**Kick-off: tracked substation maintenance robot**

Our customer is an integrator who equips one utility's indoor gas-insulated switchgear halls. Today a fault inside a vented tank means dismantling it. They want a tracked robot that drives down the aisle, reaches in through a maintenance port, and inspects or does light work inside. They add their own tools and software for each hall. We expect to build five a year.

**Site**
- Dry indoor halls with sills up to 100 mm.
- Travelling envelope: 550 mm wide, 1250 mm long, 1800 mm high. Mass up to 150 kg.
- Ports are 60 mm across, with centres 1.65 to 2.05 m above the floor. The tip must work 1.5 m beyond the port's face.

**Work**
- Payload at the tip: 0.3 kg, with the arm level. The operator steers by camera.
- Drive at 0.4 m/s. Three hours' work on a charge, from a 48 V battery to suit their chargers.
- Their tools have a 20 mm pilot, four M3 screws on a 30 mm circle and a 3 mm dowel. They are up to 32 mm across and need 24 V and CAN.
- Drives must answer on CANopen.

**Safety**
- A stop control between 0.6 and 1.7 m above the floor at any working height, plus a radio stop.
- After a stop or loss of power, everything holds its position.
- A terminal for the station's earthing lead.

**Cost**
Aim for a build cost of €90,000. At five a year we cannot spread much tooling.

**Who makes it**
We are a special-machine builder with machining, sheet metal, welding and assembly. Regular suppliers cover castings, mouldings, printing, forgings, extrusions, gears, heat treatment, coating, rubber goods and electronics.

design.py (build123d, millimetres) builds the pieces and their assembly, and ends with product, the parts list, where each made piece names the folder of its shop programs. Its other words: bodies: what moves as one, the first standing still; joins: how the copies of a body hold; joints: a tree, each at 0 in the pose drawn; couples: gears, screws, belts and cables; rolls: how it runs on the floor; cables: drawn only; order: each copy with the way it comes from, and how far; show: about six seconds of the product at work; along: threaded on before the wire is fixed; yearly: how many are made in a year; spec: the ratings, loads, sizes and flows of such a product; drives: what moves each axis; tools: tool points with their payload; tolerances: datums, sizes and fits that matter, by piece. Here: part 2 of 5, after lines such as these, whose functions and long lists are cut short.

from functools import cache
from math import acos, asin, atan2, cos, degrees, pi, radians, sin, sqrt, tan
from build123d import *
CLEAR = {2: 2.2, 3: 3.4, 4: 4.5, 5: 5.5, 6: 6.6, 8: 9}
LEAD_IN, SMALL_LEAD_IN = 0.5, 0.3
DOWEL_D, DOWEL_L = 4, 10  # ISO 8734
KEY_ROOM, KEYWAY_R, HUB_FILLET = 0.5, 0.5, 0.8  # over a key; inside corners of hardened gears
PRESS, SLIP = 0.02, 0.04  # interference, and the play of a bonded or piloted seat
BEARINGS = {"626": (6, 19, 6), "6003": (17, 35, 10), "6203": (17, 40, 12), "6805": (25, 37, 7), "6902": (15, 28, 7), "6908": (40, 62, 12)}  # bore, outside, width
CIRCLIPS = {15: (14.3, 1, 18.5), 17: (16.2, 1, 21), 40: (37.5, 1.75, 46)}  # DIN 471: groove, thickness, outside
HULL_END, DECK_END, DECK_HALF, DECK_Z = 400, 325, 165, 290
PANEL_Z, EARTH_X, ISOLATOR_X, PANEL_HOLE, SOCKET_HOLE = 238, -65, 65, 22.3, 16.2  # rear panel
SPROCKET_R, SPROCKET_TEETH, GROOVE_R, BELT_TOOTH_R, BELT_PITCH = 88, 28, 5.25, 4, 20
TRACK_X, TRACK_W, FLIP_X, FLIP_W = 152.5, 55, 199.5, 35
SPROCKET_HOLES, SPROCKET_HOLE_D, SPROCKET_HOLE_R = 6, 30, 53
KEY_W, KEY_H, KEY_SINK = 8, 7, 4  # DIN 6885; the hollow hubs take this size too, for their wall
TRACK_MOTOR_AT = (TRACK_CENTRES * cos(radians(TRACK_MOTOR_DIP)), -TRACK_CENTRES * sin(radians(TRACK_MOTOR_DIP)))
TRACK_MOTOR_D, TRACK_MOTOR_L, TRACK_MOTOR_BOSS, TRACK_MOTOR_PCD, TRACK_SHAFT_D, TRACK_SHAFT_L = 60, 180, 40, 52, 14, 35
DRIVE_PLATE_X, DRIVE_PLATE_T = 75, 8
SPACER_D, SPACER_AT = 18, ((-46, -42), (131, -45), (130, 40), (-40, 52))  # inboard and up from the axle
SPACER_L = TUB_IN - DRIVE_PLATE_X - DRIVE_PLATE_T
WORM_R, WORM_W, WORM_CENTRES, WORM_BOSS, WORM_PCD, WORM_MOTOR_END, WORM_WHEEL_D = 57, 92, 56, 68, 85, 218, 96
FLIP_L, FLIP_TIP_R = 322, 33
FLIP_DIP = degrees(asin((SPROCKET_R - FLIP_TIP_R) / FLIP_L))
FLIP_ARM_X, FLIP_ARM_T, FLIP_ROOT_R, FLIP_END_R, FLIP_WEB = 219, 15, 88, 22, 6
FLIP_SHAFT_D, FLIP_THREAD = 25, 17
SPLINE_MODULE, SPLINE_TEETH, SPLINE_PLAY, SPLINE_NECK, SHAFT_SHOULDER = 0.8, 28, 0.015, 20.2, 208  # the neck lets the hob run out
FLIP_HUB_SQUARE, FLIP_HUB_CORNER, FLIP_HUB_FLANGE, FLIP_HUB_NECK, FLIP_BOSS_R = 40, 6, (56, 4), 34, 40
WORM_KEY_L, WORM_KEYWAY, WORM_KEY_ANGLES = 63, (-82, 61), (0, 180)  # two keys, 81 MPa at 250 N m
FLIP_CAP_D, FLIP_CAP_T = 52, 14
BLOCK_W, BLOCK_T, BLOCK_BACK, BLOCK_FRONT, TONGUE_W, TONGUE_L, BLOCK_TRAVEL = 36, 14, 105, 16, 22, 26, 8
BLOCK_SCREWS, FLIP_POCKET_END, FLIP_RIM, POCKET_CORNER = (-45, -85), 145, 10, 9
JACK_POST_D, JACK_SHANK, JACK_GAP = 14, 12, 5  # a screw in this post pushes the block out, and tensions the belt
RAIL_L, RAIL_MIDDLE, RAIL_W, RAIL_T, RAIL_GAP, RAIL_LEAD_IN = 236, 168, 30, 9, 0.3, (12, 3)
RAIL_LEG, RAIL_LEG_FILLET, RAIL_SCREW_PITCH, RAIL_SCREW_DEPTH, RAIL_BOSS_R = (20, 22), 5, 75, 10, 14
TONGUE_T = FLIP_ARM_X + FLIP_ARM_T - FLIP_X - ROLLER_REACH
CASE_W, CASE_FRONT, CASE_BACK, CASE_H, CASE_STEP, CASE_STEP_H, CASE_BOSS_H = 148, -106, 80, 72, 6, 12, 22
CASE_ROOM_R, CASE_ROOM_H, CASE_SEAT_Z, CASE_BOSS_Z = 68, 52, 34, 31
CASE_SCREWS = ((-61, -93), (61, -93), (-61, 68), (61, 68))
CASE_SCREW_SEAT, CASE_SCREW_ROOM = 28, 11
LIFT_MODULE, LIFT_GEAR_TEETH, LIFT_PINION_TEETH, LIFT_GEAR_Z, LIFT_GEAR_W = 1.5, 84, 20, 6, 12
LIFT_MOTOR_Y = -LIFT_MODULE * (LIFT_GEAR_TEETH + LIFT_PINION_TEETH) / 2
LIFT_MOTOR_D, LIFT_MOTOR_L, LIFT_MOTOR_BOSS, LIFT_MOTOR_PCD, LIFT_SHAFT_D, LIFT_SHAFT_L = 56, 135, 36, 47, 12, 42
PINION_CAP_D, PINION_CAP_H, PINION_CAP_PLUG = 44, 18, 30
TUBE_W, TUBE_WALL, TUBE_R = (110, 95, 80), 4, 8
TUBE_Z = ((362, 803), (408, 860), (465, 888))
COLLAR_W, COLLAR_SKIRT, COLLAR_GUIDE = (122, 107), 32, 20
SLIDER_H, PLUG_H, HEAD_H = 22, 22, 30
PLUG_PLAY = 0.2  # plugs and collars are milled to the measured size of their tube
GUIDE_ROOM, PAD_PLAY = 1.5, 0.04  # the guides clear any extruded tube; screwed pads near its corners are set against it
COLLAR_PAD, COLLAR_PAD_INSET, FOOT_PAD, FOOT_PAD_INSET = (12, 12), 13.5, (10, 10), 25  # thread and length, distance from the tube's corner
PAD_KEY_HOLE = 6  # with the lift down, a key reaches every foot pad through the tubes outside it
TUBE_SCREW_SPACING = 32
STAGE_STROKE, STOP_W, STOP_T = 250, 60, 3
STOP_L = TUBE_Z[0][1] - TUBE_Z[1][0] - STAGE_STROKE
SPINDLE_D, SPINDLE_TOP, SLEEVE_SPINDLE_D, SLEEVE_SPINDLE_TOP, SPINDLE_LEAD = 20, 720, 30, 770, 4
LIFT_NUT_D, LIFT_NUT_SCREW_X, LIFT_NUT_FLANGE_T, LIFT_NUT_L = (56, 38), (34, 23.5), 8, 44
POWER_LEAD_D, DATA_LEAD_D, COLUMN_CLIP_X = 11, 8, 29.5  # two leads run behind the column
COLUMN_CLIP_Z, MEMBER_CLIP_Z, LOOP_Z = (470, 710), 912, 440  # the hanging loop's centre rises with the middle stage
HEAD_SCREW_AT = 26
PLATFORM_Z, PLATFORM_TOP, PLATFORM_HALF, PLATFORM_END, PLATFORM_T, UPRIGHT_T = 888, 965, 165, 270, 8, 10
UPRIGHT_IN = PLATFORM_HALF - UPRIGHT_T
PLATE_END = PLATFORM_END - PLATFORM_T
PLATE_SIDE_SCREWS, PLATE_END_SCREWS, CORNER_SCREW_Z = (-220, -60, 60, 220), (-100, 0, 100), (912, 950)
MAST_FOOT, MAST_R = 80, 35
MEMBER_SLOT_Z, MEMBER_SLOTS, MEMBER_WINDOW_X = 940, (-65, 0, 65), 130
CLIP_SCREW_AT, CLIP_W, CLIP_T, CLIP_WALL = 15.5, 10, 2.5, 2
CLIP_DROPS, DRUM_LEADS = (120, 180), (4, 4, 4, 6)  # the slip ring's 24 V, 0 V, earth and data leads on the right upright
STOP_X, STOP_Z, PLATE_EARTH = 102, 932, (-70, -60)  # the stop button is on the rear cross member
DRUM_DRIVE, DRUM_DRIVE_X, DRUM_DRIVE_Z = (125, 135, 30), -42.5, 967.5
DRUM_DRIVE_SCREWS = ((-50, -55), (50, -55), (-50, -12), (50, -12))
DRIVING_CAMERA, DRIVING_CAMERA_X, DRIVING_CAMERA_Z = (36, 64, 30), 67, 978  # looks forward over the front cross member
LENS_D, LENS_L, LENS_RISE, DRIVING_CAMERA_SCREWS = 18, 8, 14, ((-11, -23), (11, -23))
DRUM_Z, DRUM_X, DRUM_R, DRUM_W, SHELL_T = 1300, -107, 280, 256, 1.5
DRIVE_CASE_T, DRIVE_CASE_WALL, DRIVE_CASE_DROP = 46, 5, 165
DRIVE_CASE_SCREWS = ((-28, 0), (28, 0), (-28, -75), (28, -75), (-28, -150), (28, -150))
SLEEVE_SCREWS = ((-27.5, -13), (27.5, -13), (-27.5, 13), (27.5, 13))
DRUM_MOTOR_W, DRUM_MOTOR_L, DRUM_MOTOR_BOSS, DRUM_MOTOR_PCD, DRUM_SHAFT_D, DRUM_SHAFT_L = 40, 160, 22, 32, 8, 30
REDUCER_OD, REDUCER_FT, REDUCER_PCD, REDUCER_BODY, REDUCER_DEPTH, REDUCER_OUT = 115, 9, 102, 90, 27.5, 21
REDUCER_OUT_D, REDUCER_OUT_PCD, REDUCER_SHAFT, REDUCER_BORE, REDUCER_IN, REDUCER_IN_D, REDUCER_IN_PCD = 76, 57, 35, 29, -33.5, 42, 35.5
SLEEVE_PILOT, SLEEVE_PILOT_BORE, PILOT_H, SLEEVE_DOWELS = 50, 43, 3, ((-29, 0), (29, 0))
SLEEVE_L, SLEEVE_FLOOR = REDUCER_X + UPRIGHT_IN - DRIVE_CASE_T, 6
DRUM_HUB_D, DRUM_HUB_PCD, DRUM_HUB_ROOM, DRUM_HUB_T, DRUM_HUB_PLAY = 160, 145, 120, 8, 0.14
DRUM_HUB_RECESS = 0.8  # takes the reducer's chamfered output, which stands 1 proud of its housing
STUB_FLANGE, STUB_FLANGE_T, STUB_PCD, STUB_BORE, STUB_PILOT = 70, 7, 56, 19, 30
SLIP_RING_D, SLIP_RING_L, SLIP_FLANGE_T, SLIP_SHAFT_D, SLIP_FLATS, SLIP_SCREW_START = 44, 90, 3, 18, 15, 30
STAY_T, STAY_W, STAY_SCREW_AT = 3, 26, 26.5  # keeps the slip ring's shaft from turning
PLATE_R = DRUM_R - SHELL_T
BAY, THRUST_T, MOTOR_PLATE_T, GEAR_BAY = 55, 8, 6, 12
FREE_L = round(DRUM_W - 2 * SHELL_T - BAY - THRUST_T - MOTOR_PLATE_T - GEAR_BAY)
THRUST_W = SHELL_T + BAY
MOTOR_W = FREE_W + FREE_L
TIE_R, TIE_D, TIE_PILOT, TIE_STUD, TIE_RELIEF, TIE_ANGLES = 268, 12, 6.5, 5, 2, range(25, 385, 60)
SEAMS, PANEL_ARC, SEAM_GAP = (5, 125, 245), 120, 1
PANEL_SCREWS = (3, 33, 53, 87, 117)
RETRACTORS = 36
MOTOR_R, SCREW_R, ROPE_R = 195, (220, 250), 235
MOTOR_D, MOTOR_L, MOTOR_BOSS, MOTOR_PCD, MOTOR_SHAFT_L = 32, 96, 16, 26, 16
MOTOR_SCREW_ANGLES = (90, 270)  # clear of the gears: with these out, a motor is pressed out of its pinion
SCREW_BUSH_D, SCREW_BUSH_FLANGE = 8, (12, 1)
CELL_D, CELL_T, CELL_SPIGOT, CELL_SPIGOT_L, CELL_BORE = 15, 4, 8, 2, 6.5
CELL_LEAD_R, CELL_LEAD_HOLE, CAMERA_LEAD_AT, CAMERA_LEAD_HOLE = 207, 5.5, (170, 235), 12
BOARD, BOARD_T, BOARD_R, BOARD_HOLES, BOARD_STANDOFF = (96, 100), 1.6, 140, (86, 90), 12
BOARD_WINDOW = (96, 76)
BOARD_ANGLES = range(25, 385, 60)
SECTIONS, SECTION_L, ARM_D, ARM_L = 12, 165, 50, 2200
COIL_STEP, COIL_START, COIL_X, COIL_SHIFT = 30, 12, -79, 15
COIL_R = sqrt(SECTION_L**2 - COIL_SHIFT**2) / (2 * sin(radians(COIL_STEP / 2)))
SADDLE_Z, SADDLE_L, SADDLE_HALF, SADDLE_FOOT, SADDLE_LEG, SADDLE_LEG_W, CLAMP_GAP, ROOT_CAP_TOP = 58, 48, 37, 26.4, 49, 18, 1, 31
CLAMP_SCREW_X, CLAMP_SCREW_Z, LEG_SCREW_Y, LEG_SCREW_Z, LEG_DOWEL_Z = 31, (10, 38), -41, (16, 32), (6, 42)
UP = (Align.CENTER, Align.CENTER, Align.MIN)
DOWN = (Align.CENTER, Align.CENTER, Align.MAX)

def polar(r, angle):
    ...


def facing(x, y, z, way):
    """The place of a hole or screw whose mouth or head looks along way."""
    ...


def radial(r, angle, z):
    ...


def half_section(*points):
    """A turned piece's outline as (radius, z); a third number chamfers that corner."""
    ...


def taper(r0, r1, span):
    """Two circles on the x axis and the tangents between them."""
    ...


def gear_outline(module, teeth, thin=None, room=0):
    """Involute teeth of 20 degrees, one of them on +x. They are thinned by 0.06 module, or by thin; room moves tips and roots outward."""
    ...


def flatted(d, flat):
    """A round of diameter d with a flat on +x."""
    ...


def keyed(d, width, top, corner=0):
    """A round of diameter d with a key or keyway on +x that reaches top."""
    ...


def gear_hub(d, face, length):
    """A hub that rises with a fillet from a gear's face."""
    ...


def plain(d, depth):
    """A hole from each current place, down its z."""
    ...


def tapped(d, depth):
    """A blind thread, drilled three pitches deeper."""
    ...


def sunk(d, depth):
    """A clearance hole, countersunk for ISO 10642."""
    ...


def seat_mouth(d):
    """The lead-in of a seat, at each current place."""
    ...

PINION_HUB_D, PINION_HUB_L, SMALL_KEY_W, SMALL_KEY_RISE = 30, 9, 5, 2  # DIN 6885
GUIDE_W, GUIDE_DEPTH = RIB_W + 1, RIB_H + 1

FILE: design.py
def make_drive_plate():
    """Carries one track motor and one flipper drive; with its screws slack it rides on the flipper shaft, which keeps the gears' distance. The axle is the z axis, x points inboard."""
    with BuildPart() as part:
        with BuildSketch() as outline:
            with Locations(*SPACER_AT):
                Circle(SPACER_D / 2 + 2)
            with Locations((0, 8)):
                Circle(WORM_R)
            make_hull(outline.edges())
        extrude(amount=DRIVE_PLATE_T)
        with Locations((0, 0, DRIVE_PLATE_T)):
            plain(WORM_BOSS, DRIVE_PLATE_T)
            with PolarLocations(WORM_PCD / 2, 4, 45):
                sunk(6, DRIVE_PLATE_T)
            with Locations(TRACK_MOTOR_AT):
                plain(TRACK_MOTOR_BOSS, DRIVE_PLATE_T)
                with PolarLocations(TRACK_MOTOR_PCD / 2, 4, 45):
                    sunk(5, DRIVE_PLATE_T)
        with Locations(*[facing(x, y, 0, (0, 0, -1)) for x, y in SPACER_AT]):
            sunk(6, DRIVE_PLATE_T)
    return part.part


def make_drive_spacer():
    with BuildPart() as part:
        revolve(half_section((3, 0), (SPACER_D / 2, 0, LEAD_IN), (SPACER_D / 2, SPACER_L, LEAD_IN), (3, SPACER_L)), Axis.Z)
    return part.part


def make_track_motor():
    """Gearhead, brushless motor, brake and encoder; the gearhead's face lies on z = 0."""
    with BuildPart() as part:
        Cylinder(TRACK_MOTOR_D / 2, 64, align=DOWN)
        Cylinder(TRACK_MOTOR_BOSS / 2, 3, align=UP)
        with BuildSketch(Plane.XY.offset(-64)):
            RectangleRounded(TRACK_MOTOR_D, TRACK_MOTOR_D, 8)
        extrude(amount=64 - TRACK_MOTOR_L + 22)
        Cylinder(TRACK_MOTOR_D / 2 - 3, TRACK_MOTOR_L, align=DOWN)
        with Locations((TRACK_MOTOR_D / 2, 0, 40 - TRACK_MOTOR_L)):
            Box(20, 18, 24)  # socket
        with PolarLocations(TRACK_MOTOR_PCD / 2, 4, 45):
            plain(5, 10)
        with Locations((0, 0, 3)):
            plain(TRACK_SHAFT_D + 0.1, 23)
    return part.part


def make_track_motor_shaft():
    with BuildPart() as part:
        revolve(half_section((0, -19.9), (TRACK_SHAFT_D / 2, -19.9), (TRACK_SHAFT_D / 2, TRACK_SHAFT_L, LEAD_IN), (0, TRACK_SHAFT_L)), Axis.Z)
        with Locations((0, 0, 8)):
            Box(TRACK_SHAFT_D / 2 + SMALL_KEY_RISE, SMALL_KEY_W, TRACK_SHAFT_L - 10, align=(Align.MIN, Align.CENTER, Align.MIN))
    return part.part


def make_flipper_drive():
    """Worm gearbox with its motor; the mounting face lies on z = 0, the motor points to +x."""
    with BuildPart() as part:
        Cylinder(WORM_R, WORM_W, align=DOWN)
        chamfer(part.edges().filter_by(GeomType.CIRCLE), 4)
        Cylinder(WORM_BOSS / 2, 3, align=UP)
        worm = Plane((0, WORM_CENTRES, -WORM_W / 2), x_dir=(0, 1, 0), z_dir=(1, 0, 0))
        with BuildSketch(worm.offset(-50)):
            Circle(28)
        extrude(amount=WORM_MOTOR_END + 50)
        with BuildSketch(worm.offset(62)):
            RectangleRounded(60, 60, 8)
        extrude(amount=WORM_MOTOR_END - 84)
        with Locations((WORM_MOTOR_END - 40, WORM_CENTRES, -WORM_W / 2 - 30)):
            Box(24, 18, 20)  # socket
        with PolarLocations(WORM_PCD / 2, 4, 45):
            plain(6, 14)
        with Locations((0, 0, 3)):
            plain(40.1, WORM_W + 3)
        with Locations((0, 0, -20)):
            plain(WORM_WHEEL_D + 0.2, WORM_W - 40)
    return part.part


def make_flipper_drive_output():
    """The worm wheel on its hollow shaft."""
    with BuildPart() as part:
        Cylinder(20, WORM_W, align=DOWN)
        with Locations((0, 0, -20.1)):
            Cylinder(WORM_WHEEL_D / 2, WORM_W - 40.2, align=DOWN)
        for angle in WORM_KEY_ANGLES:
            extrude(keyed(FLIP_SHAFT_D + 0.02, KEY_W, FLIP_SHAFT_D / 2 - KEY_SINK + KEY_H + 0.3).rotate(Axis.Z, angle), -WORM_W, mode=Mode.SUBTRACT)
    return part.part


FLIP_SHAFT_END = FLIP_ARM_X + FLIP_ARM_T - 0.5


def make_flipper_shaft():
    """The keyways look along x. Both ends are splined, and each hub is drawn against the shoulder behind its spline."""
    r, neck = FLIP_SHAFT_D / 2 - 0.01, SPLINE_NECK / 2
    half = [(r, SHAFT_SHOULDER), (neck, SHAFT_SHOULDER), (neck, FLIP_SHAFT_END), (0, FLIP_SHAFT_END)]
    tip = SPLINE_MODULE * (SPLINE_TEETH / 2 + 1)
    with BuildPart() as part:
        for z in (FLIP_ARM_X, -FLIP_SHAFT_END):
            extrude(Pos(0, 0, z) * gear_outline(SPLINE_MODULE, SPLINE_TEETH, SPLINE_PLAY), FLIP_SHAFT_END - FLIP_ARM_X)
        revolve(half_section((0, -FLIP_SHAFT_END), (tip + 1, -FLIP_SHAFT_END, 1 + LEAD_IN), (tip + 1, FLIP_SHAFT_END, 1 + LEAD_IN), (0, FLIP_SHAFT_END)), Axis.Z, mode=Mode.INTERSECT)
        revolve(half_section(*[(x, -z) for x, z in reversed(half)], *half), Axis.Z)
        for angle in WORM_KEY_ANGLES:
            with BuildSketch(Plane.YZ.rotated((0, 0, angle)).offset(FLIP_SHAFT_D / 2 - KEY_SINK)):
                with Locations((0, sum(WORM_KEYWAY) / 2)):
                    SlotOverall(WORM_KEYWAY[1] - WORM_KEYWAY[0], KEY_W, rotation=90)
            extrude(amount=KEY_H, mode=Mode.SUBTRACT)
        with Locations(*[facing(0, 0, s * FLIP_SHAFT_END, (0, 0, s)) for s in (-1, 1)]):
            tapped(8, FLIP_THREAD)
    return part.part


FLIP_HUB_L = FLIP_ARM_T - 0.25


def make_flipper_hub():
    """The arm bears on its flange, z = 0."""
    (flange, flange_t), low = FLIP_HUB_FLANGE, SHAFT_SHOULDER - FLIP_ARM_X
    with BuildPart() as part:
        revolve(half_section((0, low), (FLIP_HUB_NECK / 2, low, LEAD_IN), (FLIP_HUB_NECK / 2, -flange_t), (flange / 2, -flange_t, LEAD_IN), (flange / 2, 0), (0, 0)), Axis.Z)
        with BuildSketch():
            RectangleRounded(FLIP_HUB_SQUARE + 2 * PRESS, FLIP_HUB_SQUARE + 2 * PRESS, FLIP_HUB_CORNER + PRESS)
        extrude(amount=FLIP_HUB_L)
        chamfer(part.edges().group_by(Axis.Z)[-1], SMALL_LEAD_IN)
        extrude(gear_outline(SPLINE_MODULE, SPLINE_TEETH, -SPLINE_PLAY, 0.2), FLIP_ARM_T + 1, both=True, mode=Mode.SUBTRACT)
    return part.part


def rail_place(s):
    """The middle of a slide rail's face, in the arm's frame: x along the belt's run, y outward."""
    return Rot(0, 0, -s * FLIP_DIP) * Pos(RAIL_MIDDLE, s * (SPROCKET_R - BELT_TOOTH_R - RAIL_GAP)) * Rot(0, 0, 90 - s * 90)


RAIL_SCREWS = [(k * RAIL_SCREW_PITCH, -RAIL_SCREW_DEPTH) for k in (-1, 0, 1)]
ARM_RAIL_SCREWS = [(p.X, p.Y) for s in (-1, 1) for spot in RAIL_SCREWS for p in [(rail_place(s) * Pos(spot)).position]]
JACK_X = FLIP_L - BLOCK_BACK - JACK_GAP - JACK_POST_D / 2


def make_flipper_arm():
    """Its inboard face, with the pocket, lies on z = 0."""
    pocket_r = FLIP_ROOT_R - FLIP_RIM
    with BuildPart() as part:
        extrude(taper(FLIP_ROOT_R, FLIP_END_R, FLIP_L + 4), FLIP_ARM_T)
        with BuildSketch() as pocket:
            add(taper(pocket_r, pocket_r - FLIP_POCKET_END * (FLIP_ROOT_R - FLIP_END_R) / (FLIP_L + 4), FLIP_POCKET_END))
            with Locations(*ARM_RAIL_SCREWS):
                Circle(RAIL_BOSS_R, mode=Mode.SUBTRACT)
            fillet([v for v in pocket.vertices() if any(abs((v.center() - Vector(p)).length - RAIL_BOSS_R) < 0.01 for p in ARM_RAIL_SCREWS)], POCKET_CORNER)
            Circle(FLIP_BOSS_R, mode=Mode.SUBTRACT)
        extrude(amount=FLIP_ARM_T - FLIP_WEB, mode=Mode.SUBTRACT)
        with BuildSketch():
            RectangleRounded(FLIP_HUB_SQUARE, FLIP_HUB_SQUARE, FLIP_HUB_CORNER)
            with Locations((FLIP_L, 0)):
                RectangleRounded(TONGUE_L + BLOCK_TRAVEL, TONGUE_W + 0.1, 5)
            with PolarLocations(SPROCKET_HOLE_R, SPROCKET_HOLES):  # a key reaches the axle's clamp screws through these and the sprocket's
                Circle(SPROCKET_HOLE_D / 2)
        extrude(amount=FLIP_ARM_T, mode=Mode.SUBTRACT)
        with Locations((0, 0, FLIP_ARM_T)):
            with Locations(*[(FLIP_L + x, 0) for x in BLOCK_SCREWS]):
                plain(8, FLIP_ARM_T)
            with Locations(*ARM_RAIL_SCREWS):
                plain(6, FLIP_ARM_T)
            with Locations((JACK_X, 0)):
                plain(JACK_SHANK, FLIP_ARM_T)
    return part.part


def make_slide_rail():
    """Lies on the arm with z = 0. The belt's teeth slide on y = 0, and its rib runs in the groove; both ends are alike, so it fits either run."""
    (lead_l, lead_h), (leg_w, leg_h), end = RAIL_LEAD_IN, RAIL_LEG, RAIL_L / 2
    with BuildPart() as part:
        with BuildSketch() as outline:
            Polygon((-end, -RAIL_T), (end, -RAIL_T), (end, -lead_h), (end - lead_l, 0), (lead_l - end, 0), (-end, -lead_h), align=None)
            with Locations(*[(x, -1) for x, _ in RAIL_SCREWS]):
                Rectangle(leg_w, leg_h - 1, align=(Align.CENTER, Align.MAX))
            fillet([v for v in outline.vertices() if v.Y < 0.1 - RAIL_T and abs(v.X) < end - 1], RAIL_LEG_FILLET)
            with Locations(*RAIL_SCREWS):
                Circle(CLEAR[6] / 2, mode=Mode.SUBTRACT)
        extrude(amount=-RAIL_W)
        with Locations((0, 0, FLIP_X - FLIP_ARM_X)):
            Box(RAIL_L, 2 * (GUIDE_DEPTH - BELT_TOOTH_R), GUIDE_W, mode=Mode.SUBTRACT)
    return part.part


def make_jack_post():
    """Pressed into the arm's outer face, z = 0; its thread looks along x."""
    r, shank = JACK_POST_D / 2, JACK_SHANK / 2 + PRESS
    with BuildPart() as part:
        revolve(half_section((0, -JACK_SHANK), (shank, -JACK_SHANK, LEAD_IN), (shank, 0), (r, 0), (r, BLOCK_T, 1), (0, BLOCK_T)), Axis.Z)
        with Locations(radial(r, 0, BLOCK_T / 2)):
            plain(6, JACK_POST_D)
    return part.part


def make_flipper_cap():
    with BuildPart() as part:
        revolve(half_section((CLEAR[8] / 2, 0), (FLIP_CAP_D / 2, 0), (FLIP_CAP_D / 2, FLIP_CAP_T, 3), (7.5, FLIP_CAP_T), (7.5, 6), (CLEAR[8] / 2, 6)), Axis.Z)
    return part.part


BLOCK_SEAT = 6


def make_tension_block():
    """Carries the tip roller's axle on the z axis, and slides on the arm's outer face, z = 0."""
    with BuildPart() as part:
        with BuildSketch():
            with Locations(((BLOCK_FRONT - BLOCK_BACK) / 2, 0)):
                RectangleRounded(BLOCK_FRONT + BLOCK_BACK, BLOCK_W, 8)
        extrude(amount=BLOCK_T)
        with BuildSketch():
            RectangleRounded(TONGUE_L, TONGUE_W, 5.5)
        extrude(amount=-TONGUE_T)
        for width, floor in ((CLEAR[8], 0), (14, BLOCK_SEAT)):
            with BuildSketch(Plane.XY.offset(floor)):
                with Locations(*[(x, 0) for x in BLOCK_SCREWS]):
                    SlotCenterToCenter(BLOCK_TRAVEL, width)
            extrude(amount=BLOCK_T, mode=Mode.SUBTRACT)
        with Locations((0, 0, BLOCK_T)):
            plain(CLEAR[8], BLOCK_T + TONGUE_T)
            plain(15, BLOCK_T - BLOCK_SEAT)
    return part.part


# ---------------------------------------------------------------- lift


def square(w, stage, plug=False):
    """A square that follows the outside of a column tube, or its inside."""
    like = TUBE_W[stage] - 2 * TUBE_WALL * plug
    with BuildSketch() as sketch:
        RectangleRounded(w, w, TUBE_R - TUBE_WALL * plug + max(w - like, -1) / 2 + 0.5 * plug)
    return sketch.sketch


STOP_SIDES, FREE_SIDES = (0, 180), (90, 270)


def round_square(w, z, sides=STOP_SIDES + FREE_SIDES, spacing=TUBE_SCREW_SPACING):
    """Two screws in each side of a square."""
    return [Rot(0, 0, a) * facing(w / 2, s * spacing / 2, z, (1, 0, 0)) for a in sides for s in (-1, 1)]


def plug_w(stage):
    return TUBE_W[stage] - 2 * TUBE_WALL - PLUG_PLAY


def collar_pads(stage, w):
    """The pads of a tube's collar, on a square of width w."""
    return round_square(w, COLLAR_GUIDE / 2, spacing=TUBE_W[stage + 1] - 2 * COLLAR_PAD_INSET)


def foot_pads(stage, play):
    """The pads of a moving tube's foot, on a square that has this play in the tube outside it."""
    return round_square(TUBE_W[stage - 1] - 2 * TUBE_WALL - play, (LIFT_NUT_FLANGE_T - SLIDER_H) / 2, spacing=TUBE_W[stage - 1] - 2 * FOOT_PAD_INSET)


def key_holes(w, stage):
    """The lines of a foot's pads with the lift down, on a square of width w; z is the height over the floor."""
    return [Pos(0, 0, TUBE_Z[stage][0]) * p for p in foot_pads(stage, TUBE_W[stage - 1] - 2 * TUBE_WALL - w)]


def clip_screws(clips, z=0):
    return [clip * Pos(s * CLIP_SCREW_AT, 0, z) for clip in clips for s in (-1, 1)]


# The leads rise on the right of the outer tube's back, turn over, and hang down on its left; a clip's x points to the power lead.
COLUMN_CLIPS = [Plane((s * COLUMN_CLIP_X, TUBE_W[0] / 2, z), x_dir=(s, 0, 0), z_dir=(0, 1, 0)).location for s, z in ((1, COLUMN_CLIP_Z[0]), (1, COLUMN_CLIP_Z[1]), (-1, COLUMN_CLIP_Z[1]))]
CASE_TOP = CASE_H + CASE_BOSS_H


def make_gear_case():
    (_, seat, width), (_, small, small_width) = BEARINGS["6203"], BEARINGS["6003"]
    with BuildPart() as part:
        for grow, height in ((CASE_STEP, CASE_STEP_H), (0, CASE_H)):
            with BuildSketch():
                with Locations((0, (CASE_FRONT + CASE_BACK) / 2)):
                    RectangleRounded(CASE_W + 2 * grow, CASE_BACK - CASE_FRONT + 2 * grow, 10 + grow)
            extrude(amount=height)
        extrude(square(plug_w(0), 0, True), CASE_TOP)
        with BuildSketch():
            Circle(CASE_ROOM_R)
            with Locations((0, LIFT_MOTOR_Y + 10)):
                SlotCenterToCenter(20, 42, rotation=90)
        extrude(amount=CASE_ROOM_H, mode=Mode.SUBTRACT)
        with Locations((0, 0, CASE_BOSS_Z)):
            Cylinder(seat / 2 + 8, CASE_ROOM_H - CASE_BOSS_Z, align=UP)
        with Locations((0, 0, CASE_TOP)):
            plain(seat - PRESS, width)
            plain(small + 0.5, CASE_TOP - CASE_SEAT_Z - small_width)
            plain(small - PRESS, CASE_TOP - CASE_SEAT_Z)
            plain(small - 4, CASE_TOP - CASE_BOSS_Z)
        with Locations((0, LIFT_MOTOR_Y, CASE_H)):
            plain(PINION_CAP_PLUG, CASE_H - CASE_ROOM_H)
        with Locations(*[(x, y, CASE_H) for x, y in CASE_SCREWS]):
            plain(CLEAR[6], CASE_H)
            plain(CASE_SCREW_ROOM, CASE_H - CASE_SCREW_SEAT)
        with Locations(*round_square(plug_w(0), CASE_H + CASE_BOSS_H / 2)):
            tapped(5, 10)
    return part.part


def make_pinion_cap():
    r = PINION_CAP_PLUG / 2 + 2 * PRESS
    with BuildPart() as part:
        revolve(half_section((0, -10), (r, -10, LEAD_IN), (r, 0), (PINION_CAP_D / 2, 0), (PINION_CAP_D / 2, PINION_CAP_H, 3), (0, PINION_CAP_H)), Axis.Z)
    return part.part


SPINDLE_JOURNAL = BEARINGS["6203"][0]
LIFT_GEAR_L, LIFT_GEAR_HUB, LIFT_PINION_HUB_D = CASE_SEAT_Z - LIFT_GEAR_Z, 28, 24


def make_lift_gear():
    with BuildPart() as part:
        extrude(gear_outline(LIFT_MODULE, LIFT_GEAR_TEETH), LIFT_GEAR_W)
        revolve(gear_hub(LIFT_GEAR_HUB, LIFT_GEAR_W, LIFT_GEAR_L), Axis.Z)
        extrude(keyed(SPINDLE_JOURNAL + 0.02, SMALL_KEY_W + 0.04, SPINDLE_JOURNAL / 2 + SMALL_KEY_RISE + KEY_ROOM, KEYWAY_R), LIFT_GEAR_L, mode=Mode.SUBTRACT)
        with Locations((0, 0, LIFT_GEAR_W)), PolarLocations(36, 6):
            plain(24, LIFT_GEAR_W)
    return part.part


def make_lift_pinion():
    length = LIFT_GEAR_W + PINION_HUB_L
    with BuildPart() as part:
        extrude(gear_outline(LIFT_MODULE, LIFT_PINION_TEETH), LIFT_GEAR_W)
        revolve(gear_hub(LIFT_PINION_HUB_D, LIFT_GEAR_W, length), Axis.Z)
        Hole(LIFT_SHAFT_D / 2 + 0.01)
        with Locations(radial(LIFT_PINION_HUB_D / 2, 0, LIFT_GEAR_W + PINION_HUB_L / 2)):
            plain(5, LIFT_PINION_HUB_D / 2)
    return part.part


def make_lift_motor():
    with BuildPart() as part:
        r = LIFT_MOTOR_D / 2
        revolve(half_section((0, -LIFT_MOTOR_L), (r - 5, -LIFT_MOTOR_L, 1), (r - 5, 18 - LIFT_MOTOR_L), (r - 1, 18 - LIFT_MOTOR_L), (r - 1, -45), (r, -45), (r, 0), (LIFT_MOTOR_BOSS / 2, 0), (LIFT_MOTOR_BOSS / 2, 3), (0, 3)), Axis.Z)
        with PolarLocations(LIFT_MOTOR_PCD / 2, 4, 45):
            plain(4, 10)
        with Locations((0, 0, 3)):
            plain(LIFT_SHAFT_D + 0.1, 18)
    return part.part


def make_lift_motor_shaft():
    with BuildPart() as part:
        with Locations((0, 0, -14.9)):
            Cylinder(LIFT_SHAFT_D / 2, 24.9, align=UP)
        extrude(flatted(LIFT_SHAFT_D, LIFT_SHAFT_D - 1), LIFT_SHAFT_L)
    return part.part


def make_stop_strip():
    """Stands on a moving tube's foot, and meets the collar above at full stroke; y is the height"""
    with BuildPart() as part:
        with BuildSketch():
            RectangleRounded(STOP_W, STOP_L, 2, align=(Align.CENTER, Align.MIN))
        extrude(amount=STOP_T)
        with Locations((0, PLUG_H / 2, STOP_T)), GridLocations(TUBE_SCREW_SPACING, 0, 2, 1):
            sunk(4, STOP_T)
        with Locations(*[(p.position.Y, p.position.Z - TUBE_Z[1][0], STOP_T) for p in key_holes(TUBE_W[1], 2)[:2]]):
            plain(PAD_KEY_HOLE, STOP_T)
    return part.part


def column_tube(stage):
    length = TUBE_Z[stage][1] - TUBE_Z[stage][0]
    w = TUBE_W[stage]
    with BuildPart() as part:
        with BuildSketch():
            RectangleRounded(w, w, TUBE_R)
            RectangleRounded(w - 2 * TUBE_WALL, w - 2 * TUBE_WALL, TUBE_R - TUBE_WALL, mode=Mode.SUBTRACT)
        extrude(amount=length)
        with Locations(*round_square(w, PLUG_H / 2)):
            plain(CLEAR[4 if stage else 5], TUBE_WALL)
        if stage:
            with Locations(*round_square(w, PLUG_H / 2, FREE_SIDES)):
                sunk(4, TUBE_WALL)
        else:
            with Locations(*[Pos(0, 0, -TUBE_Z[0][0]) * p for p in clip_screws(COLUMN_CLIPS)]):
                plain(4, TUBE_WALL)
        with Locations(*round_square(w, length - COLLAR_SKIRT / 2)):
            plain(4, TUBE_WALL) if stage < 2 else sunk(4, TUBE_WALL)
        for inner in range(stage + 1, len(TUBE_W)):
            with Locations(*[Pos(0, 0, -TUBE_Z[stage][0]) * p for p in key_holes(w, inner)]):
                plain(PAD_KEY_HOLE, TUBE_WALL)
    return part.part


def make_outer_tube():
    return column_tube(0)


def make_middle_tube():
    return column_tube(1)


def make_inner_tube():
    return column_tube(2)


def guide_collar(stage):
    """Caps a tube, whose end lies on z = 0, and guides the next."""
    with BuildPart() as part:
        extrude(Pos(0, 0, -COLLAR_SKIRT) * square(COLLAR_W[stage], stage), COLLAR_SKIRT + COLLAR_GUIDE)
        extrude(square(TUBE_W[stage] + PLUG_PLAY, stage), -COLLAR_SKIRT, mode=Mode.SUBTRACT)
        extrude(square(TUBE_W[stage + 1] + GUIDE_ROOM, stage + 1), COLLAR_GUIDE, mode=Mode.SUBTRACT)
        with Locations(*round_square(COLLAR_W[stage], -COLLAR_SKIRT / 2)):
            sunk(4, 8)
        with Locations(*collar_pads(stage, COLLAR_W[stage])):
            plain(COLLAR_PAD[0], (COLLAR_W[stage] - TUBE_W[stage + 1]) / 2)
    return part.part


def make_lower_collar():
    return guide_collar(0)


def make_upper_collar():
    return guide_collar(1)


NUT_SCREW_SEAT = 14


def slider_foot(stage):
    """Plugs a moving tube, whose end lies on z = 0, slides in the tube outside it, and rests on a lift nut's flange."""
    low = LIFT_NUT_FLANGE_T - SLIDER_H
    with BuildPart() as part:
        extrude(square(TUBE_W[stage - 1] - 2 * TUBE_WALL - GUIDE_ROOM, stage - 1, True), low)
        extrude(square(plug_w(stage), stage, True), PLUG_H)
        with Locations((0, 0, PLUG_H)):
            plain(LIFT_NUT_D[stage - 1] + 0.1, PLUG_H - low)
            with PolarLocations(LIFT_NUT_SCREW_X[stage - 1], 2):
                plain(CLEAR[4], PLUG_H - low)
                plain(7.5, PLUG_H - low - NUT_SCREW_SEAT)
        with Locations(*round_square(plug_w(stage), PLUG_H / 2)):
            tapped(4, 10)
        with Locations(*foot_pads(stage, GUIDE_ROOM)):
            tapped(FOOT_PAD[0], FOOT_PAD[1] + 2)
    return part.part


def make_middle_foot():
    return slider_foot(1)


def make_inner_foot():
    return slider_foot(2)


HEAD_SCREWS = [polar(HEAD_SCREW_AT, a) for a in range(0, 360, 90)]
HEAD_BORE = 30


def make_column_head():
    """Plugs the inner tube; the platform lies on z = 0."""
    with BuildPart() as part:
        extrude(square(plug_w(2), 2, True), -HEAD_H)
        plain(HEAD_BORE, HEAD_H)
        with Locations(*HEAD_SCREWS):
            plain(6, HEAD_H)
        with Locations(*round_square(plug_w(2), -COLLAR_SKIRT / 2)):
            tapped(4, 10)
    return part.part


NUT_Z = [TUBE_Z[stage][0] - SLIDER_H for stage in (1, 2)]
SPINDLE_CLIP_Z = LIFT_GEAR_Z - CIRCLIPS[SPINDLE_JOURNAL][1]


def make_lift_spindle():
    """The telescopic screw's solid spindle; z is measured from the deck. A long keyway turns the hollow spindle."""
    r, groove, top = SPINDLE_JOURNAL / 2, CIRCLIPS[SPINDLE_JOURNAL][0] / 2, SPINDLE_TOP - DECK_Z
    with BuildPart() as part:
        revolve(half_section((0, 2.5), (r, 2.5, LEAD_IN), (r, SPINDLE_CLIP_Z - 0.1), (groove, SPINDLE_CLIP_Z - 0.1), (groove, LIFT_GEAR_Z), (r, LIFT_GEAR_Z), (r, CASE_SEAT_Z), (r + 0.3 * PRESS, CASE_SEAT_Z), (r + 0.3 * PRESS, CASE_TOP), (SPINDLE_D / 2, CASE_TOP), (SPINDLE_D / 2, top, 1), (0, top)), Axis.Z)
        with BuildSketch(Plane.YZ.offset(r - 3)):
            with Locations((0, LIFT_GEAR_Z + LIFT_GEAR_L / 2)):
                SlotOverall(20, SMALL_KEY_W, rotation=90)
        extrude(amount=5, mode=Mode.SUBTRACT)
        with Locations((SPINDLE_D / 2, 0, top)):
            Box(6, 5, top - CASE_TOP - 10, align=DOWN, mode=Mode.SUBTRACT)
    return part.part


def make_spindle_key():
    with BuildPart() as part:
        with BuildSketch():
            SlotOverall(20, SMALL_KEY_W)
        extrude(amount=3 + SMALL_KEY_RISE)
    return part.part


def make_hollow_spindle():
    """Stands on the thrust bearing in the lower nut, whose top lies on z = 0."""
    r, top = SLEEVE_SPINDLE_D / 2, SLEEVE_SPINDLE_TOP - NUT_Z[0] - LIFT_NUT_L
    with BuildPart() as part:
        revolve(half_section((SPINDLE_D / 2 + 0.1, -10), (r + 6, -10), (r + 6, -4), (r, -4), (r, top, 1), (SPINDLE_D / 2 + 2, top), (SPINDLE_D / 2 + 2, 20), (SPINDLE_D / 2 + 0.1, 20)), Axis.Z)
        with Locations((SPINDLE_D / 2, 0, -10)):
            Box(5, 4.9, 30, align=UP)
    return part.part


def lift_nut(stage):
    d, x = LIFT_NUT_D[stage], LIFT_NUT_SCREW_X[stage]
    with BuildPart() as part:
        Cylinder(d / 2, LIFT_NUT_L, align=UP)
        with BuildSketch():
            SlotOverall(2 * x + 8, 30)
        extrude(amount=LIFT_NUT_FLANGE_T)
        Hole((SLEEVE_SPINDLE_D if stage else SPINDLE_D) / 2)
        with Locations((0, 0, LIFT_NUT_FLANGE_T)), PolarLocations(x, 2):
            plain(4, LIFT_NUT_FLANGE_T)
        if not stage:  # room of the thrust bearing
            with Locations((0, 0, LIFT_NUT_L)):
                plain(SLEEVE_SPINDLE_D + 0.1, 10)
            with Locations((0, 0, LIFT_NUT_L - 3.95)):
                plain(SLEEVE_SPINDLE_D + 12.1, 6.1)
    return part.part


def make_lower_nut():
    return lift_nut(0)


def make_upper_nut():
    return lift_nut(1)


# ---------------------------------------------------------------- platform and drum drive


def make_platform_plate():
    with BuildPart() as part:
        with BuildSketch():
            Rectangle(2 * UPRIGHT_IN, 2 * PLATE_END)
            with GridLocations(140, 320, 2, 2):
                RectangleRounded(100, 130, 20, mode=Mode.SUBTRACT)
            with Locations((-COLUMN_CLIP_X, PLATE_END)):  # for the column's leads
                RectangleRounded(POWER_LEAD_D + DATA_LEAD_D + 6, 2 * POWER_LEAD_D + 6, 3, mode=Mode.SUBTRACT)
        extrude(amount=PLATFORM_T)
        with Locations((0, 0, PLATFORM_T)):
            plain(HEAD_BORE, PLATFORM_T)
            with Locations(*HEAD_SCREWS):
                plain(CLEAR[6], PLATFORM_T)
            with Locations(PLATE_EARTH):
                plain(5, PLATFORM_T)
        with Locations(*[facing(s * UPRIGHT_IN, y, PLATFORM_T / 2, (s, 0, 0)) for s in (-1, 1) for y in PLATE_SIDE_SCREWS],
                       *[facing(x, s * PLATE_END, PLATFORM_T / 2, (0, s, 0)) for s in (-1, 1) for x in PLATE_END_SCREWS]):
            tapped(4, 12)
    return part.part


MEMBER_DROP = 2
MEMBER_SCREWS = [(x, PLATFORM_Z + PLATFORM_T / 2) for x in PLATE_END_SCREWS] + [(s * (PLATFORM_HALF - UPRIGHT_T / 2), z) for s in (-1, 1) for z in CORNER_SCREW_Z]
FRONT_UNIT_SCREWS = [(DRUM_DRIVE_X + x, DRUM_DRIVE_Z + z) for x, z in DRUM_DRIVE_SCREWS] + [(DRIVING_CAMERA_X + x, DRIVING_CAMERA_Z + z) for x, z in DRIVING_CAMERA_SCREWS]

def cross_member(rear):
    """y is the height over the platform's underside; the outer face lies on z = PLATFORM_T."""
    with BuildPart() as part:
        with BuildSketch() as outline:
            with Locations((0, -MEMBER_DROP)):
                Rectangle(2 * PLATFORM_HALF + 2, PLATFORM_TOP - PLATFORM_Z + MEMBER_DROP, align=(Align.CENTER, Align.MIN))
            fillet(outline.vertices().group_by(Axis.Y)[0], 14)
            fillet(outline.vertices().group_by(Axis.Y)[-1], 4)
            with Locations((0, MEMBER_SLOT_Z - PLATFORM_Z)):
                with Locations(*[(x, 0) for x in MEMBER_SLOTS]):
                    SlotOverall(36, 12, mode=Mode.SUBTRACT)
                with Locations((-MEMBER_WINDOW_X, -6), (MEMBER_WINDOW_X, -6)):
                    SlotOverall(34, 16, rotation=90, mode=Mode.SUBTRACT)
        extrude(amount=PLATFORM_T)
        with Locations(*[(x, z - PLATFORM_Z, PLATFORM_T) for x, z in MEMBER_SCREWS]):
            plain(CLEAR[4], PLATFORM_T)
        if rear:
            with Locations((-STOP_X, STOP_Z - PLATFORM_Z, PLATFORM_T)):
                plain(PANEL_HOLE, PLATFORM_T)
            with Locations(*clip_screws([Pos(COLUMN_CLIP_X, MEMBER_CLIP_Z - PLATFORM_Z)], PLATFORM_T)):
                plain(4, PLATFORM_T)
        else:
            with Locations(*[(x, z - PLATFORM_Z, PLATFORM_T) for x, z in FRONT_UNIT_SCREWS]):
                plain(CLEAR[4], PLATFORM_T)
    return part.part


def make_cross_member():
    return cross_member(False)


def make_rear_cross_member():
    return cross_member(True)


def upright(driven):
    """The drum's axis is the z axis; the inner face lies on z = 0."""
    low, top = PLATFORM_Z - DRUM_Z, PLATFORM_TOP - DRUM_Z
    with BuildPart() as part:
        with BuildSketch() as outline:
            with BuildLine():
                Polyline((-MAST_R, 0), (-MAST_FOOT, top), (-PLATE_END, top), (-PLATE_END, low - MEMBER_DROP), (PLATE_END, low - MEMBER_DROP), (PLATE_END, top), (MAST_FOOT, top), (MAST_R, 0))
                ThreePointArc((MAST_R, 0), (0, MAST_R), (-MAST_R, 0))
            make_face()
            fillet([v for v in outline.vertices() if abs(abs(v.X) - MAST_FOOT) < 0.1], 30)
            with Locations((0, top + 60)):
                SlotOverall(150, 56, rotation=90, mode=Mode.SUBTRACT)
            with Locations((-170, (low + top) / 2 + 4), (170, (low + top) / 2 + 4)):
                SlotOverall(120, 30, mode=Mode.SUBTRACT)
        extrude(amount=UPRIGHT_T)
        with Locations(*[(y, low + PLATFORM_T / 2, UPRIGHT_T) for y in PLATE_SIDE_SCREWS]):
            plain(CLEAR[4], UPRIGHT_T)
        with Locations(*[facing(s * PLATE_END, z - DRUM_Z, UPRIGHT_T / 2, (s, 0, 0)) for s in (-1, 1) for z in CORNER_SCREW_Z]):
            tapped(4, 10)
        if driven:
            with Locations(*[(x, y, UPRIGHT_T) for x, y in DRIVE_CASE_SCREWS]):
                sunk(5, UPRIGHT_T)
        else:
            _, seat, width = BEARINGS["6805"]
            with Locations(facing(0, 0, 0, (0, 0, -1))):
                plain(seat - PRESS, width)
                plain(seat - 4, UPRIGHT_T)
            with Locations(*clip_screws([Pos(0, -drop) for drop in CLIP_DROPS], UPRIGHT_T), *[(s * STAY_SCREW_AT, 0, UPRIGHT_T) for s in (-1, 1)]):
                plain(4, UPRIGHT_T)
    return part.part


def make_drive_upright():
    return upright(True)


def make_bearing_upright():
    return upright(False)


def side_by_side(leads):
    """Where the middles of these leads lie in a row."""
    return [sum(leads[:k]) + d / 2 - sum(leads) / 2 for k, d in enumerate(leads)]


@cache
def make_cable_clip(leads):
    """A saddle that grips leads of these diameters side by side; its feet lie on z = 0."""
    with BuildPart() as part:
        Box(2 * CLIP_SCREW_AT + CLIP_W, CLIP_W, CLIP_T, align=UP)
        Box(sum(leads) + 2 * CLIP_WALL, CLIP_W, max(leads) + CLIP_WALL, align=UP)
        fillet(part.edges().filter_by(Axis.Y).group_by(Axis.Z)[-1], CLIP_WALL)
        for x, d in zip(side_by_side(leads), leads):
            with Locations((x, 0)):
                Box(d, CLIP_W, d, align=UP, mode=Mode.SUBTRACT)
        with Locations(*clip_screws([Pos()], CLIP_T)):
            plain(CLEAR[4], CLIP_T)
    return part.part


def make_drive_case():
    """Houses the drum motor; its open side lies on the upright, z = 0."""
    with BuildPart() as part:
        with BuildSketch() as outline:
            Circle(MAST_R)
            Rectangle(2 * MAST_R, DRIVE_CASE_DROP, align=(Align.CENTER, Align.MAX))
            fillet(outline.vertices().group_by(Axis.Y)[0], 4)
        extrude(amount=DRIVE_CASE_T)
        r, top = (SLEEVE_PILOT - SLIP) / 2, DRIVE_CASE_T + PILOT_H  # centres the reducer's sleeve on the motor
        revolve(half_section((SLEEVE_PILOT_BORE / 2, DRIVE_CASE_T), (r, DRIVE_CASE_T), (r, top), (SLEEVE_PILOT_BORE / 2, top)), Axis.Z)
        with BuildSketch():
            with Locations((0, DRUM_MOTOR_W / 2 + 4)):
                RectangleRounded(DRUM_MOTOR_W + 2, 2 * DRIVE_CASE_DROP, 7, align=(Align.CENTER, Align.MAX))
        extrude(amount=DRIVE_CASE_T - DRIVE_CASE_WALL, mode=Mode.SUBTRACT)
        with Locations((0, 0, DRIVE_CASE_T)):
            plain(DRUM_MOTOR_BOSS, DRIVE_CASE_WALL)
            with PolarLocations(DRUM_MOTOR_PCD / 2, 4, 45):
                sunk(3, DRIVE_CASE_WALL)
            with Locations(*SLEEVE_SCREWS):
                tapped(5, 13)
            with Locations(*SLEEVE_DOWELS):
                plain(DOWEL_D - PRESS, DOWEL_L / 2)
        with Locations(*[facing(x, y, 0, (0, 0, -1)) for x, y in DRIVE_CASE_SCREWS]):
            tapped(5, 13)
    return part.part


def make_drum_motor():
    """Servo motor with brake, encoder and right-angle head; the head's face lies on z = 0, the motor hangs to -y."""
    w = DRUM_MOTOR_W
    with BuildPart() as part:
        with BuildSketch(Plane.XZ.offset(-w / 2)):
            with Locations((0, -w / 2)):
                RectangleRounded(w, w, 3)
        extrude(amount=w / 2 + DRUM_MOTOR_L - 20)
        with BuildSketch(Plane.XZ):
            with Locations((0, -w / 2)):
                Circle(w / 2 - 2)
        extrude(amount=DRUM_MOTOR_L)
        Cylinder(DRUM_MOTOR_BOSS / 2, 2, align=UP)
        with PolarLocations(DRUM_MOTOR_PCD / 2, 4, 45):
            plain(3, 7)
        with Locations((0, 0, 2)):
            plain(DRUM_SHAFT_D + 0.1, 12)
        with Locations((0, 0, -4)):
            plain(2 * DRUM_SHAFT_D + 0.1, 6)
    return part.part


def make_drum_motor_shaft():
    with BuildPart() as part:
        with Locations((0, 0, -9.9)):
            Cylinder(DRUM_SHAFT_D / 2, 14.9, align=UP)
            Cylinder(DRUM_SHAFT_D, 5.8, align=UP)
        extrude(flatted(DRUM_SHAFT_D, DRUM_SHAFT_D - 1), DRUM_SHAFT_L)
    return part.part


def make_reducer_sleeve():
    r, bore = REDUCER_OD / 2, REDUCER_BODY / 2 + 0.01
    with BuildPart() as part:
        revolve(half_section((SLEEVE_PILOT / 2, 0, LEAD_IN), (r, 0, 1), (r, SLEEVE_L, LEAD_IN), (bore, SLEEVE_L, LEAD_IN), (bore, SLEEVE_FLOOR), (SLEEVE_PILOT / 2, SLEEVE_FLOOR)), Axis.Z)
        with Locations(*[(x, y, SLEEVE_FLOOR) for x, y in SLEEVE_SCREWS]):
            plain(CLEAR[5], SLEEVE_FLOOR)
        with Locations(*[(x, y, SLEEVE_FLOOR) for x, y in SLEEVE_DOWELS]):
            plain(DOWEL_D + PRESS, SLEEVE_FLOOR)
        with Locations((0, 0, SLEEVE_L)), PolarLocations(REDUCER_PCD / 2, 12):
            tapped(4, 9)
    return part.part


ADAPTOR_T, ADAPTOR_L = 4, 14


def make_input_adaptor():
    """Joins the drum motor's shaft to the reducer's input end, which lies on z = 0."""
    r = REDUCER_BORE / 2 - 0.02
    with BuildPart() as part:
        revolve(half_section((0, -ADAPTOR_T), (REDUCER_IN_D / 2, -ADAPTOR_T), (REDUCER_IN_D / 2, 0), (r, 0), (r, ADAPTOR_L, LEAD_IN), (0, ADAPTOR_L)), Axis.Z)
        extrude(flatted(DRUM_SHAFT_D + 0.04, DRUM_SHAFT_D - 0.96), ADAPTOR_L + 1, both=True, mode=Mode.SUBTRACT)
        with PolarLocations(REDUCER_IN_PCD / 2, 6):
            plain(CLEAR[3], ADAPTOR_T)
    return part.part


def make_reducer_housing():
    with BuildPart() as part:
        with Locations((0, 0, -REDUCER_DEPTH)):
            Cylinder(REDUCER_BODY / 2, REDUCER_DEPTH + REDUCER_OUT - 1, align=UP)
        chamfer(part.edges().filter_by(GeomType.CIRCLE), 0.8)
        Cylinder(REDUCER_OD / 2, REDUCER_FT, align=UP)
        with Locations((0, 0, REDUCER_FT)), PolarLocations(REDUCER_PCD / 2, 12):
            plain(CLEAR[4], REDUCER_FT)
        with Locations((0, 0, 2)):
            Cylinder(REDUCER_OUT_D / 2 + 0.45, REDUCER_OUT, align=UP, mode=Mode.SUBTRACT)
        Hole(REDUCER_SHAFT / 2 + 0.45)
    return part.part


def make_reducer_output():
    with BuildPart() as part:
        revolve(half_section((REDUCER_SHAFT / 2 + 0.45, 2.3), (REDUCER_OUT_D / 2, 2.3), (REDUCER_OUT_D / 2, REDUCER_OUT, LEAD_IN), (REDUCER_SHAFT / 2 + 0.45, REDUCER_OUT)), Axis.Z)
        with Locations((0, 0, REDUCER_OUT)), PolarLocations(REDUCER_OUT_PCD / 2, 12):
            plain(4, 7)
    return part.part


def make_reducer_input():
    step = -REDUCER_DEPTH - 0.4
    with BuildPart() as part:
        revolve(half_section((REDUCER_BORE / 2, REDUCER_IN), (REDUCER_IN_D / 2, REDUCER_IN), (REDUCER_IN_D / 2, step), (REDUCER_SHAFT / 2, step), (REDUCER_SHAFT / 2, REDUCER_OUT + 1), (REDUCER_BORE / 2, REDUCER_OUT + 1)), Axis.Z)
        with Locations(facing(0, 0, REDUCER_IN, (0, 0, -1))), PolarLocations(REDUCER_IN_PCD / 2, 6):
            plain(3, 4.5)
    return part.part


def make_drum_drive():
    """The drum's servo drive; its back lies on z = 0."""
    w, l, h = DRUM_DRIVE
    with BuildPart() as part:
        Box(w, l, h, align=UP)
        chamfer(part.edges().filter_by(Axis.X).group_by(Axis.Y)[-1], 8)
        with Locations((0, 20 - l / 2, h)):
            Box(w - 20, 12, 6, align=UP)  # keyed sockets
        with Locations(*[facing(-x, y, 0, (0, 0, -1)) for x, y in DRUM_DRIVE_SCREWS]):
            plain(4, 10)
    return part.part


def make_driving_camera():
    """Its front lies on the cross member, z = 0, and its lens looks over the member's edge."""
    w, l, h = DRIVING_CAMERA
    with BuildPart() as part:
        Box(w, l, h, align=UP)
        fillet(part.edges().filter_by(Axis.Z), 3)
        with Locations((0, LENS_RISE)):
            Cylinder(LENS_D / 2, LENS_L, align=DOWN)
        with Locations(facing(0, LENS_RISE, -LENS_L, (0, 0, -1))):
            plain(LENS_D - 4, 2)
        with Locations((0, 12 - l / 2, h)):
            Cylinder(6, 6, align=UP)  # keyed socket
        with Locations(*[facing(x, y, 0, (0, 0, -1)) for x, y in DRIVING_CAMERA_SCREWS]):
            plain(4, 10)
    return part.part


# ---------------------------------------------------------------- drum; z runs along its axis, x points to the rear, y up

# Rope j ends at section j % 12 + 1. The sections nearest the root, which need the stiffest ropes, have the shortest conduits.
FIRST_RETRACTOR = 280
RETRACTOR_ANGLES = [(FIRST_RETRACTOR - (j % SECTIONS * 3 + j // SECTIONS) * 360 / RETRACTORS) % 360 for j in range(RETRACTORS)]
RIM_SCREW_ANGLES = [seam + a for seam in SEAMS for a in PANEL_SCREWS]
RIM_SCREW_W = (THRUST_W + THRUST_T / 2, MOTOR_W + MOTOR_PLATE_T / 2)
BOARD_SCREWS = [Rot(0, 0, a) * Pos(BOARD_R + s * BOARD_HOLES[0] / 2, t * BOARD_HOLES[1] / 2) for a in BOARD_ANGLES for s in (-1, 1) for t in (-1, 1)]

# The arm's joints lie on a helix round the drum; the root is the fixed link before the first.
COIL = [Vector(*polar(COIL_R, COIL_START + k * COIL_STEP), COIL_X - DRUM_X + k * COIL_SHIFT) for k in range(SECTIONS + 1)]
ROOT_WAY = Vector(*polar(1, COIL_START - COIL_STEP / 2 + 90), 0)
ROOT = Plane(COIL[0] - ROOT_WAY * SECTION_L, x_dir=(0, 0, 1), z_dir=ROOT_WAY).location
ROOT_W = COIL[0].Z
LEG_FACE = THRUST_W - ROOT_W
LEG_SCREWS, LEG_DOWELS = ([(ROOT * Pos(0, LEG_SCREW_Y, SADDLE_Z + z)).position for z in zs] for zs in (LEG_SCREW_Z, LEG_DOWEL_Z))


def make_drum_hub():
    """Carries the thrust plate from the reducer's output, on which it is centred; both lie on z = 0."""
    room, pilot, seat = DRUM_HUB_ROOM / 2, DRUM_HUB_ROOM / 2 + 4, (REDUCER_OUT_D + SLIP) / 2
    with BuildPart() as part:
        revolve(half_section((room, -3), (pilot - DRUM_HUB_PLAY / 2, -3, LEAD_IN), (pilot - DRUM_HUB_PLAY / 2, 0), (DRUM_HUB_D / 2, 0), (DRUM_HUB_D / 2, DRUM_HUB_T, LEAD_IN),
                             (20, DRUM_HUB_T), (20, 0), (seat, 0), (seat, -DRUM_HUB_RECESS), (room, -DRUM_HUB_RECESS)), Axis.Z)
        with Locations((0, 0, DRUM_HUB_T)), PolarLocations(REDUCER_OUT_PCD / 2, 12):
            plain(CLEAR[4], DRUM_HUB_T)
        with Locations((0, 0, DRUM_HUB_T)), PolarLocations(DRUM_HUB_PCD / 2, 6):
            plain(CLEAR[5], DRUM_HUB_T)
    return part.part


STUB_SHOULDER = UPRIGHT_IN - DRUM_X - MOTOR_W - MOTOR_PLATE_T
STUB_END = STUB_SHOULDER + BEARINGS["6805"][2] + 2


def make_drum_stub():
    """The hollow axle on the motor plate, z = 0."""
    bore, end = BEARINGS["6805"][0], STUB_END
    with BuildPart() as part:
        revolve(half_section((STUB_BORE / 2, -4, 1), (STUB_PILOT / 2 - 0.02, -4, LEAD_IN), (STUB_PILOT / 2 - 0.02, 0), (STUB_FLANGE / 2, 0), (STUB_FLANGE / 2, STUB_FLANGE_T, LEAD_IN), (14, STUB_FLANGE_T),
                             (14, STUB_SHOULDER), (bore / 2, STUB_SHOULDER), (bore / 2, end, LEAD_IN), (STUB_BORE / 2, end, 1)), Axis.Z)
        with Locations((0, 0, STUB_FLANGE_T)), PolarLocations(STUB_PCD / 2, 6):
            plain(CLEAR[4], STUB_FLANGE_T)
    return part.part


SLIP_SHAFT_END = PLATFORM_HALF + STAY_T + 2 - DRUM_X - MOTOR_W


def make_slip_ring():
    """Turns with the drum; its flange lies on the motor plate's inner face, z = 0."""
    with BuildPart() as part:
        Cylinder(SLIP_RING_D / 2, SLIP_RING_L, align=DOWN)
        Cylinder(STUB_FLANGE / 2, SLIP_FLANGE_T, align=DOWN)
        Cylinder((STUB_PILOT - SLIP) / 2, 1.5, align=UP)
        with PolarLocations(STUB_PCD / 2, 3, SLIP_SCREW_START):
            plain(CLEAR[4], SLIP_FLANGE_T)
        with Locations((0, 0, 1.5)):
            plain(SLIP_SHAFT_D + 0.1, SLIP_RING_L - 5)
        with Locations((0, 0, -10)):
            plain(SLIP_RING_D - 14, SLIP_RING_L - 20)
    return part.part


def make_slip_ring_shaft():
    """Stands still, and brings the leads out through the stub; two flats lie in the stay."""
    r, rings = SLIP_SHAFT_D / 2, (SLIP_RING_D - 14.2) / 2
    with BuildPart() as part:
        revolve(half_section((0, 10.1 - SLIP_RING_L), (rings, 10.1 - SLIP_RING_L), (rings, -10.1), (r, -10.1), (r, SLIP_SHAFT_END, LEAD_IN), (0, SLIP_SHAFT_END)), Axis.Z)
        with Locations(*[(0, s * (SLIP_FLATS / 2 + r), SLIP_SHAFT_END) for s in (-1, 1)]):
            Box(2 * r, 2 * r, STAY_T + 4, align=DOWN, mode=Mode.SUBTRACT)
    return part.part


def make_slip_ring_stay():
    with BuildPart() as part:
        with BuildSketch():
            SlotOverall(2 * MAST_R - 2, STAY_W)
            Rectangle(SLIP_SHAFT_D + 2, SLIP_FLATS + 0.4, mode=Mode.SUBTRACT)
            with GridLocations(2 * STAY_SCREW_AT, 0, 2, 1):
                Circle(CLEAR[4] / 2, mode=Mode.SUBTRACT)
        extrude(amount=STAY_T)
    return part.part


def make_thrust_plate():
    """Takes the screws' thrust and the conduits' push. Conduits and boards lie on z = 0; the boards' leads pass through the windows."""
    _, seat, width = BEARINGS["626"]
    with BuildPart() as part:
        with BuildSketch():
            Circle(PLATE_R)
            Circle(DRUM_HUB_ROOM / 2 + 4, mode=Mode.SUBTRACT)
            with PolarLocations(BOARD_R, len(BOARD_ANGLES), BOARD_ANGLES[0]):
                RectangleRounded(*BOARD_WINDOW, 6, mode=Mode.SUBTRACT)
        extrude(amount=THRUST_T)
        with Locations((0, 0, THRUST_T)):
            for r in SCREW_R:
                with PolarLocations(r, RETRACTORS):
                    plain(seat - PRESS / 2, width)
                    plain(seat - 5, THRUST_T)
                    seat_mouth(seat - PRESS / 2)
            with PolarLocations(ROPE_R, RETRACTORS):
                plain(CELL_SPIGOT, THRUST_T)
            with PolarLocations(CELL_LEAD_R, RETRACTORS, 180 / RETRACTORS):
                plain(CELL_LEAD_HOLE, THRUST_T)
            with PolarLocations(TIE_R, len(TIE_ANGLES), TIE_ANGLES[0]):
                plain(TIE_PILOT, THRUST_T)
            with PolarLocations(DRUM_HUB_PCD / 2, 6):
                plain(5, THRUST_T)
            with Locations(*[(p.X, p.Y) for p in LEG_SCREWS]):
                plain(6, THRUST_T)
            with Locations(*[(p.X, p.Y) for p in LEG_DOWELS]):
                plain(DOWEL_D - PRESS, THRUST_T)
            with Locations(polar(*CAMERA_LEAD_AT)):
                plain(CAMERA_LEAD_HOLE, THRUST_T)
            with Locations(*BOARD_SCREWS):
                plain(3, THRUST_T)
        with Locations(*[radial(PLATE_R, a, THRUST_T / 2) for a in RIM_SCREW_ANGLES]):
            tapped(3, 8)
    return part.part


def make_motor_plate():
    """The motors bear on z = 0; the gears run beyond the other face."""
    with BuildPart() as part:
        with BuildSketch():
            Circle(PLATE_R)
            Circle(STUB_PILOT / 2, mode=Mode.SUBTRACT)
            with PolarLocations(115, 6):
                Circle(46, mode=Mode.SUBTRACT)
        extrude(amount=MOTOR_PLATE_T)
        with Locations((0, 0, MOTOR_PLATE_T)):
            for r in SCREW_R:
                with PolarLocations(r, RETRACTORS):
                    plain(SCREW_BUSH_D, MOTOR_PLATE_T)
                    seat_mouth(SCREW_BUSH_D)
            with PolarLocations(MOTOR_R, RETRACTORS):
                plain(MOTOR_BOSS, MOTOR_PLATE_T)
                with Locations(*[polar(MOTOR_PCD / 2, a) for a in MOTOR_SCREW_ANGLES]):
                    sunk(3, MOTOR_PLATE_T)
            with PolarLocations(TIE_R, len(TIE_ANGLES), TIE_ANGLES[0]):
                plain(TIE_PILOT, MOTOR_PLATE_T)
            with PolarLocations(STUB_PCD / 2, 6):
                plain(4, MOTOR_PLATE_T)
            with PolarLocations(STUB_PCD / 2, 3, SLIP_SCREW_START):
                plain(4, MOTOR_PLATE_T)
        with Locations(*[radial(PLATE_R, a, MOTOR_PLATE_T / 2) for a in RIM_SCREW_ANGLES]):
            tapped(3, 8)
    return part.part


def make_tie_rod():
    """M5 studs at both ends; the shoulders set the plates' distance, and the pilots centre one on the other."""
    def end(face, way, plate):
        r, pilot, tip = (TIE_PILOT - SLIP) / 2, plate - TIE_RELIEF, plate + TIE_STUD
        return [(x, face + way * z, *edge) for x, z, *edge in ((TIE_D / 2, 0), (r, 0), (r, pilot, LEAD_IN), (1.9, pilot), (1.9, plate), (2.5, plate), (2.5, tip, LEAD_IN), (0, tip))]

    with BuildPart() as part:
        revolve(half_section(*reversed(end(0, -1, THRUST_T)), *end(FREE_L, 1, MOTOR_PLATE_T)), Axis.Z)
    return part.part
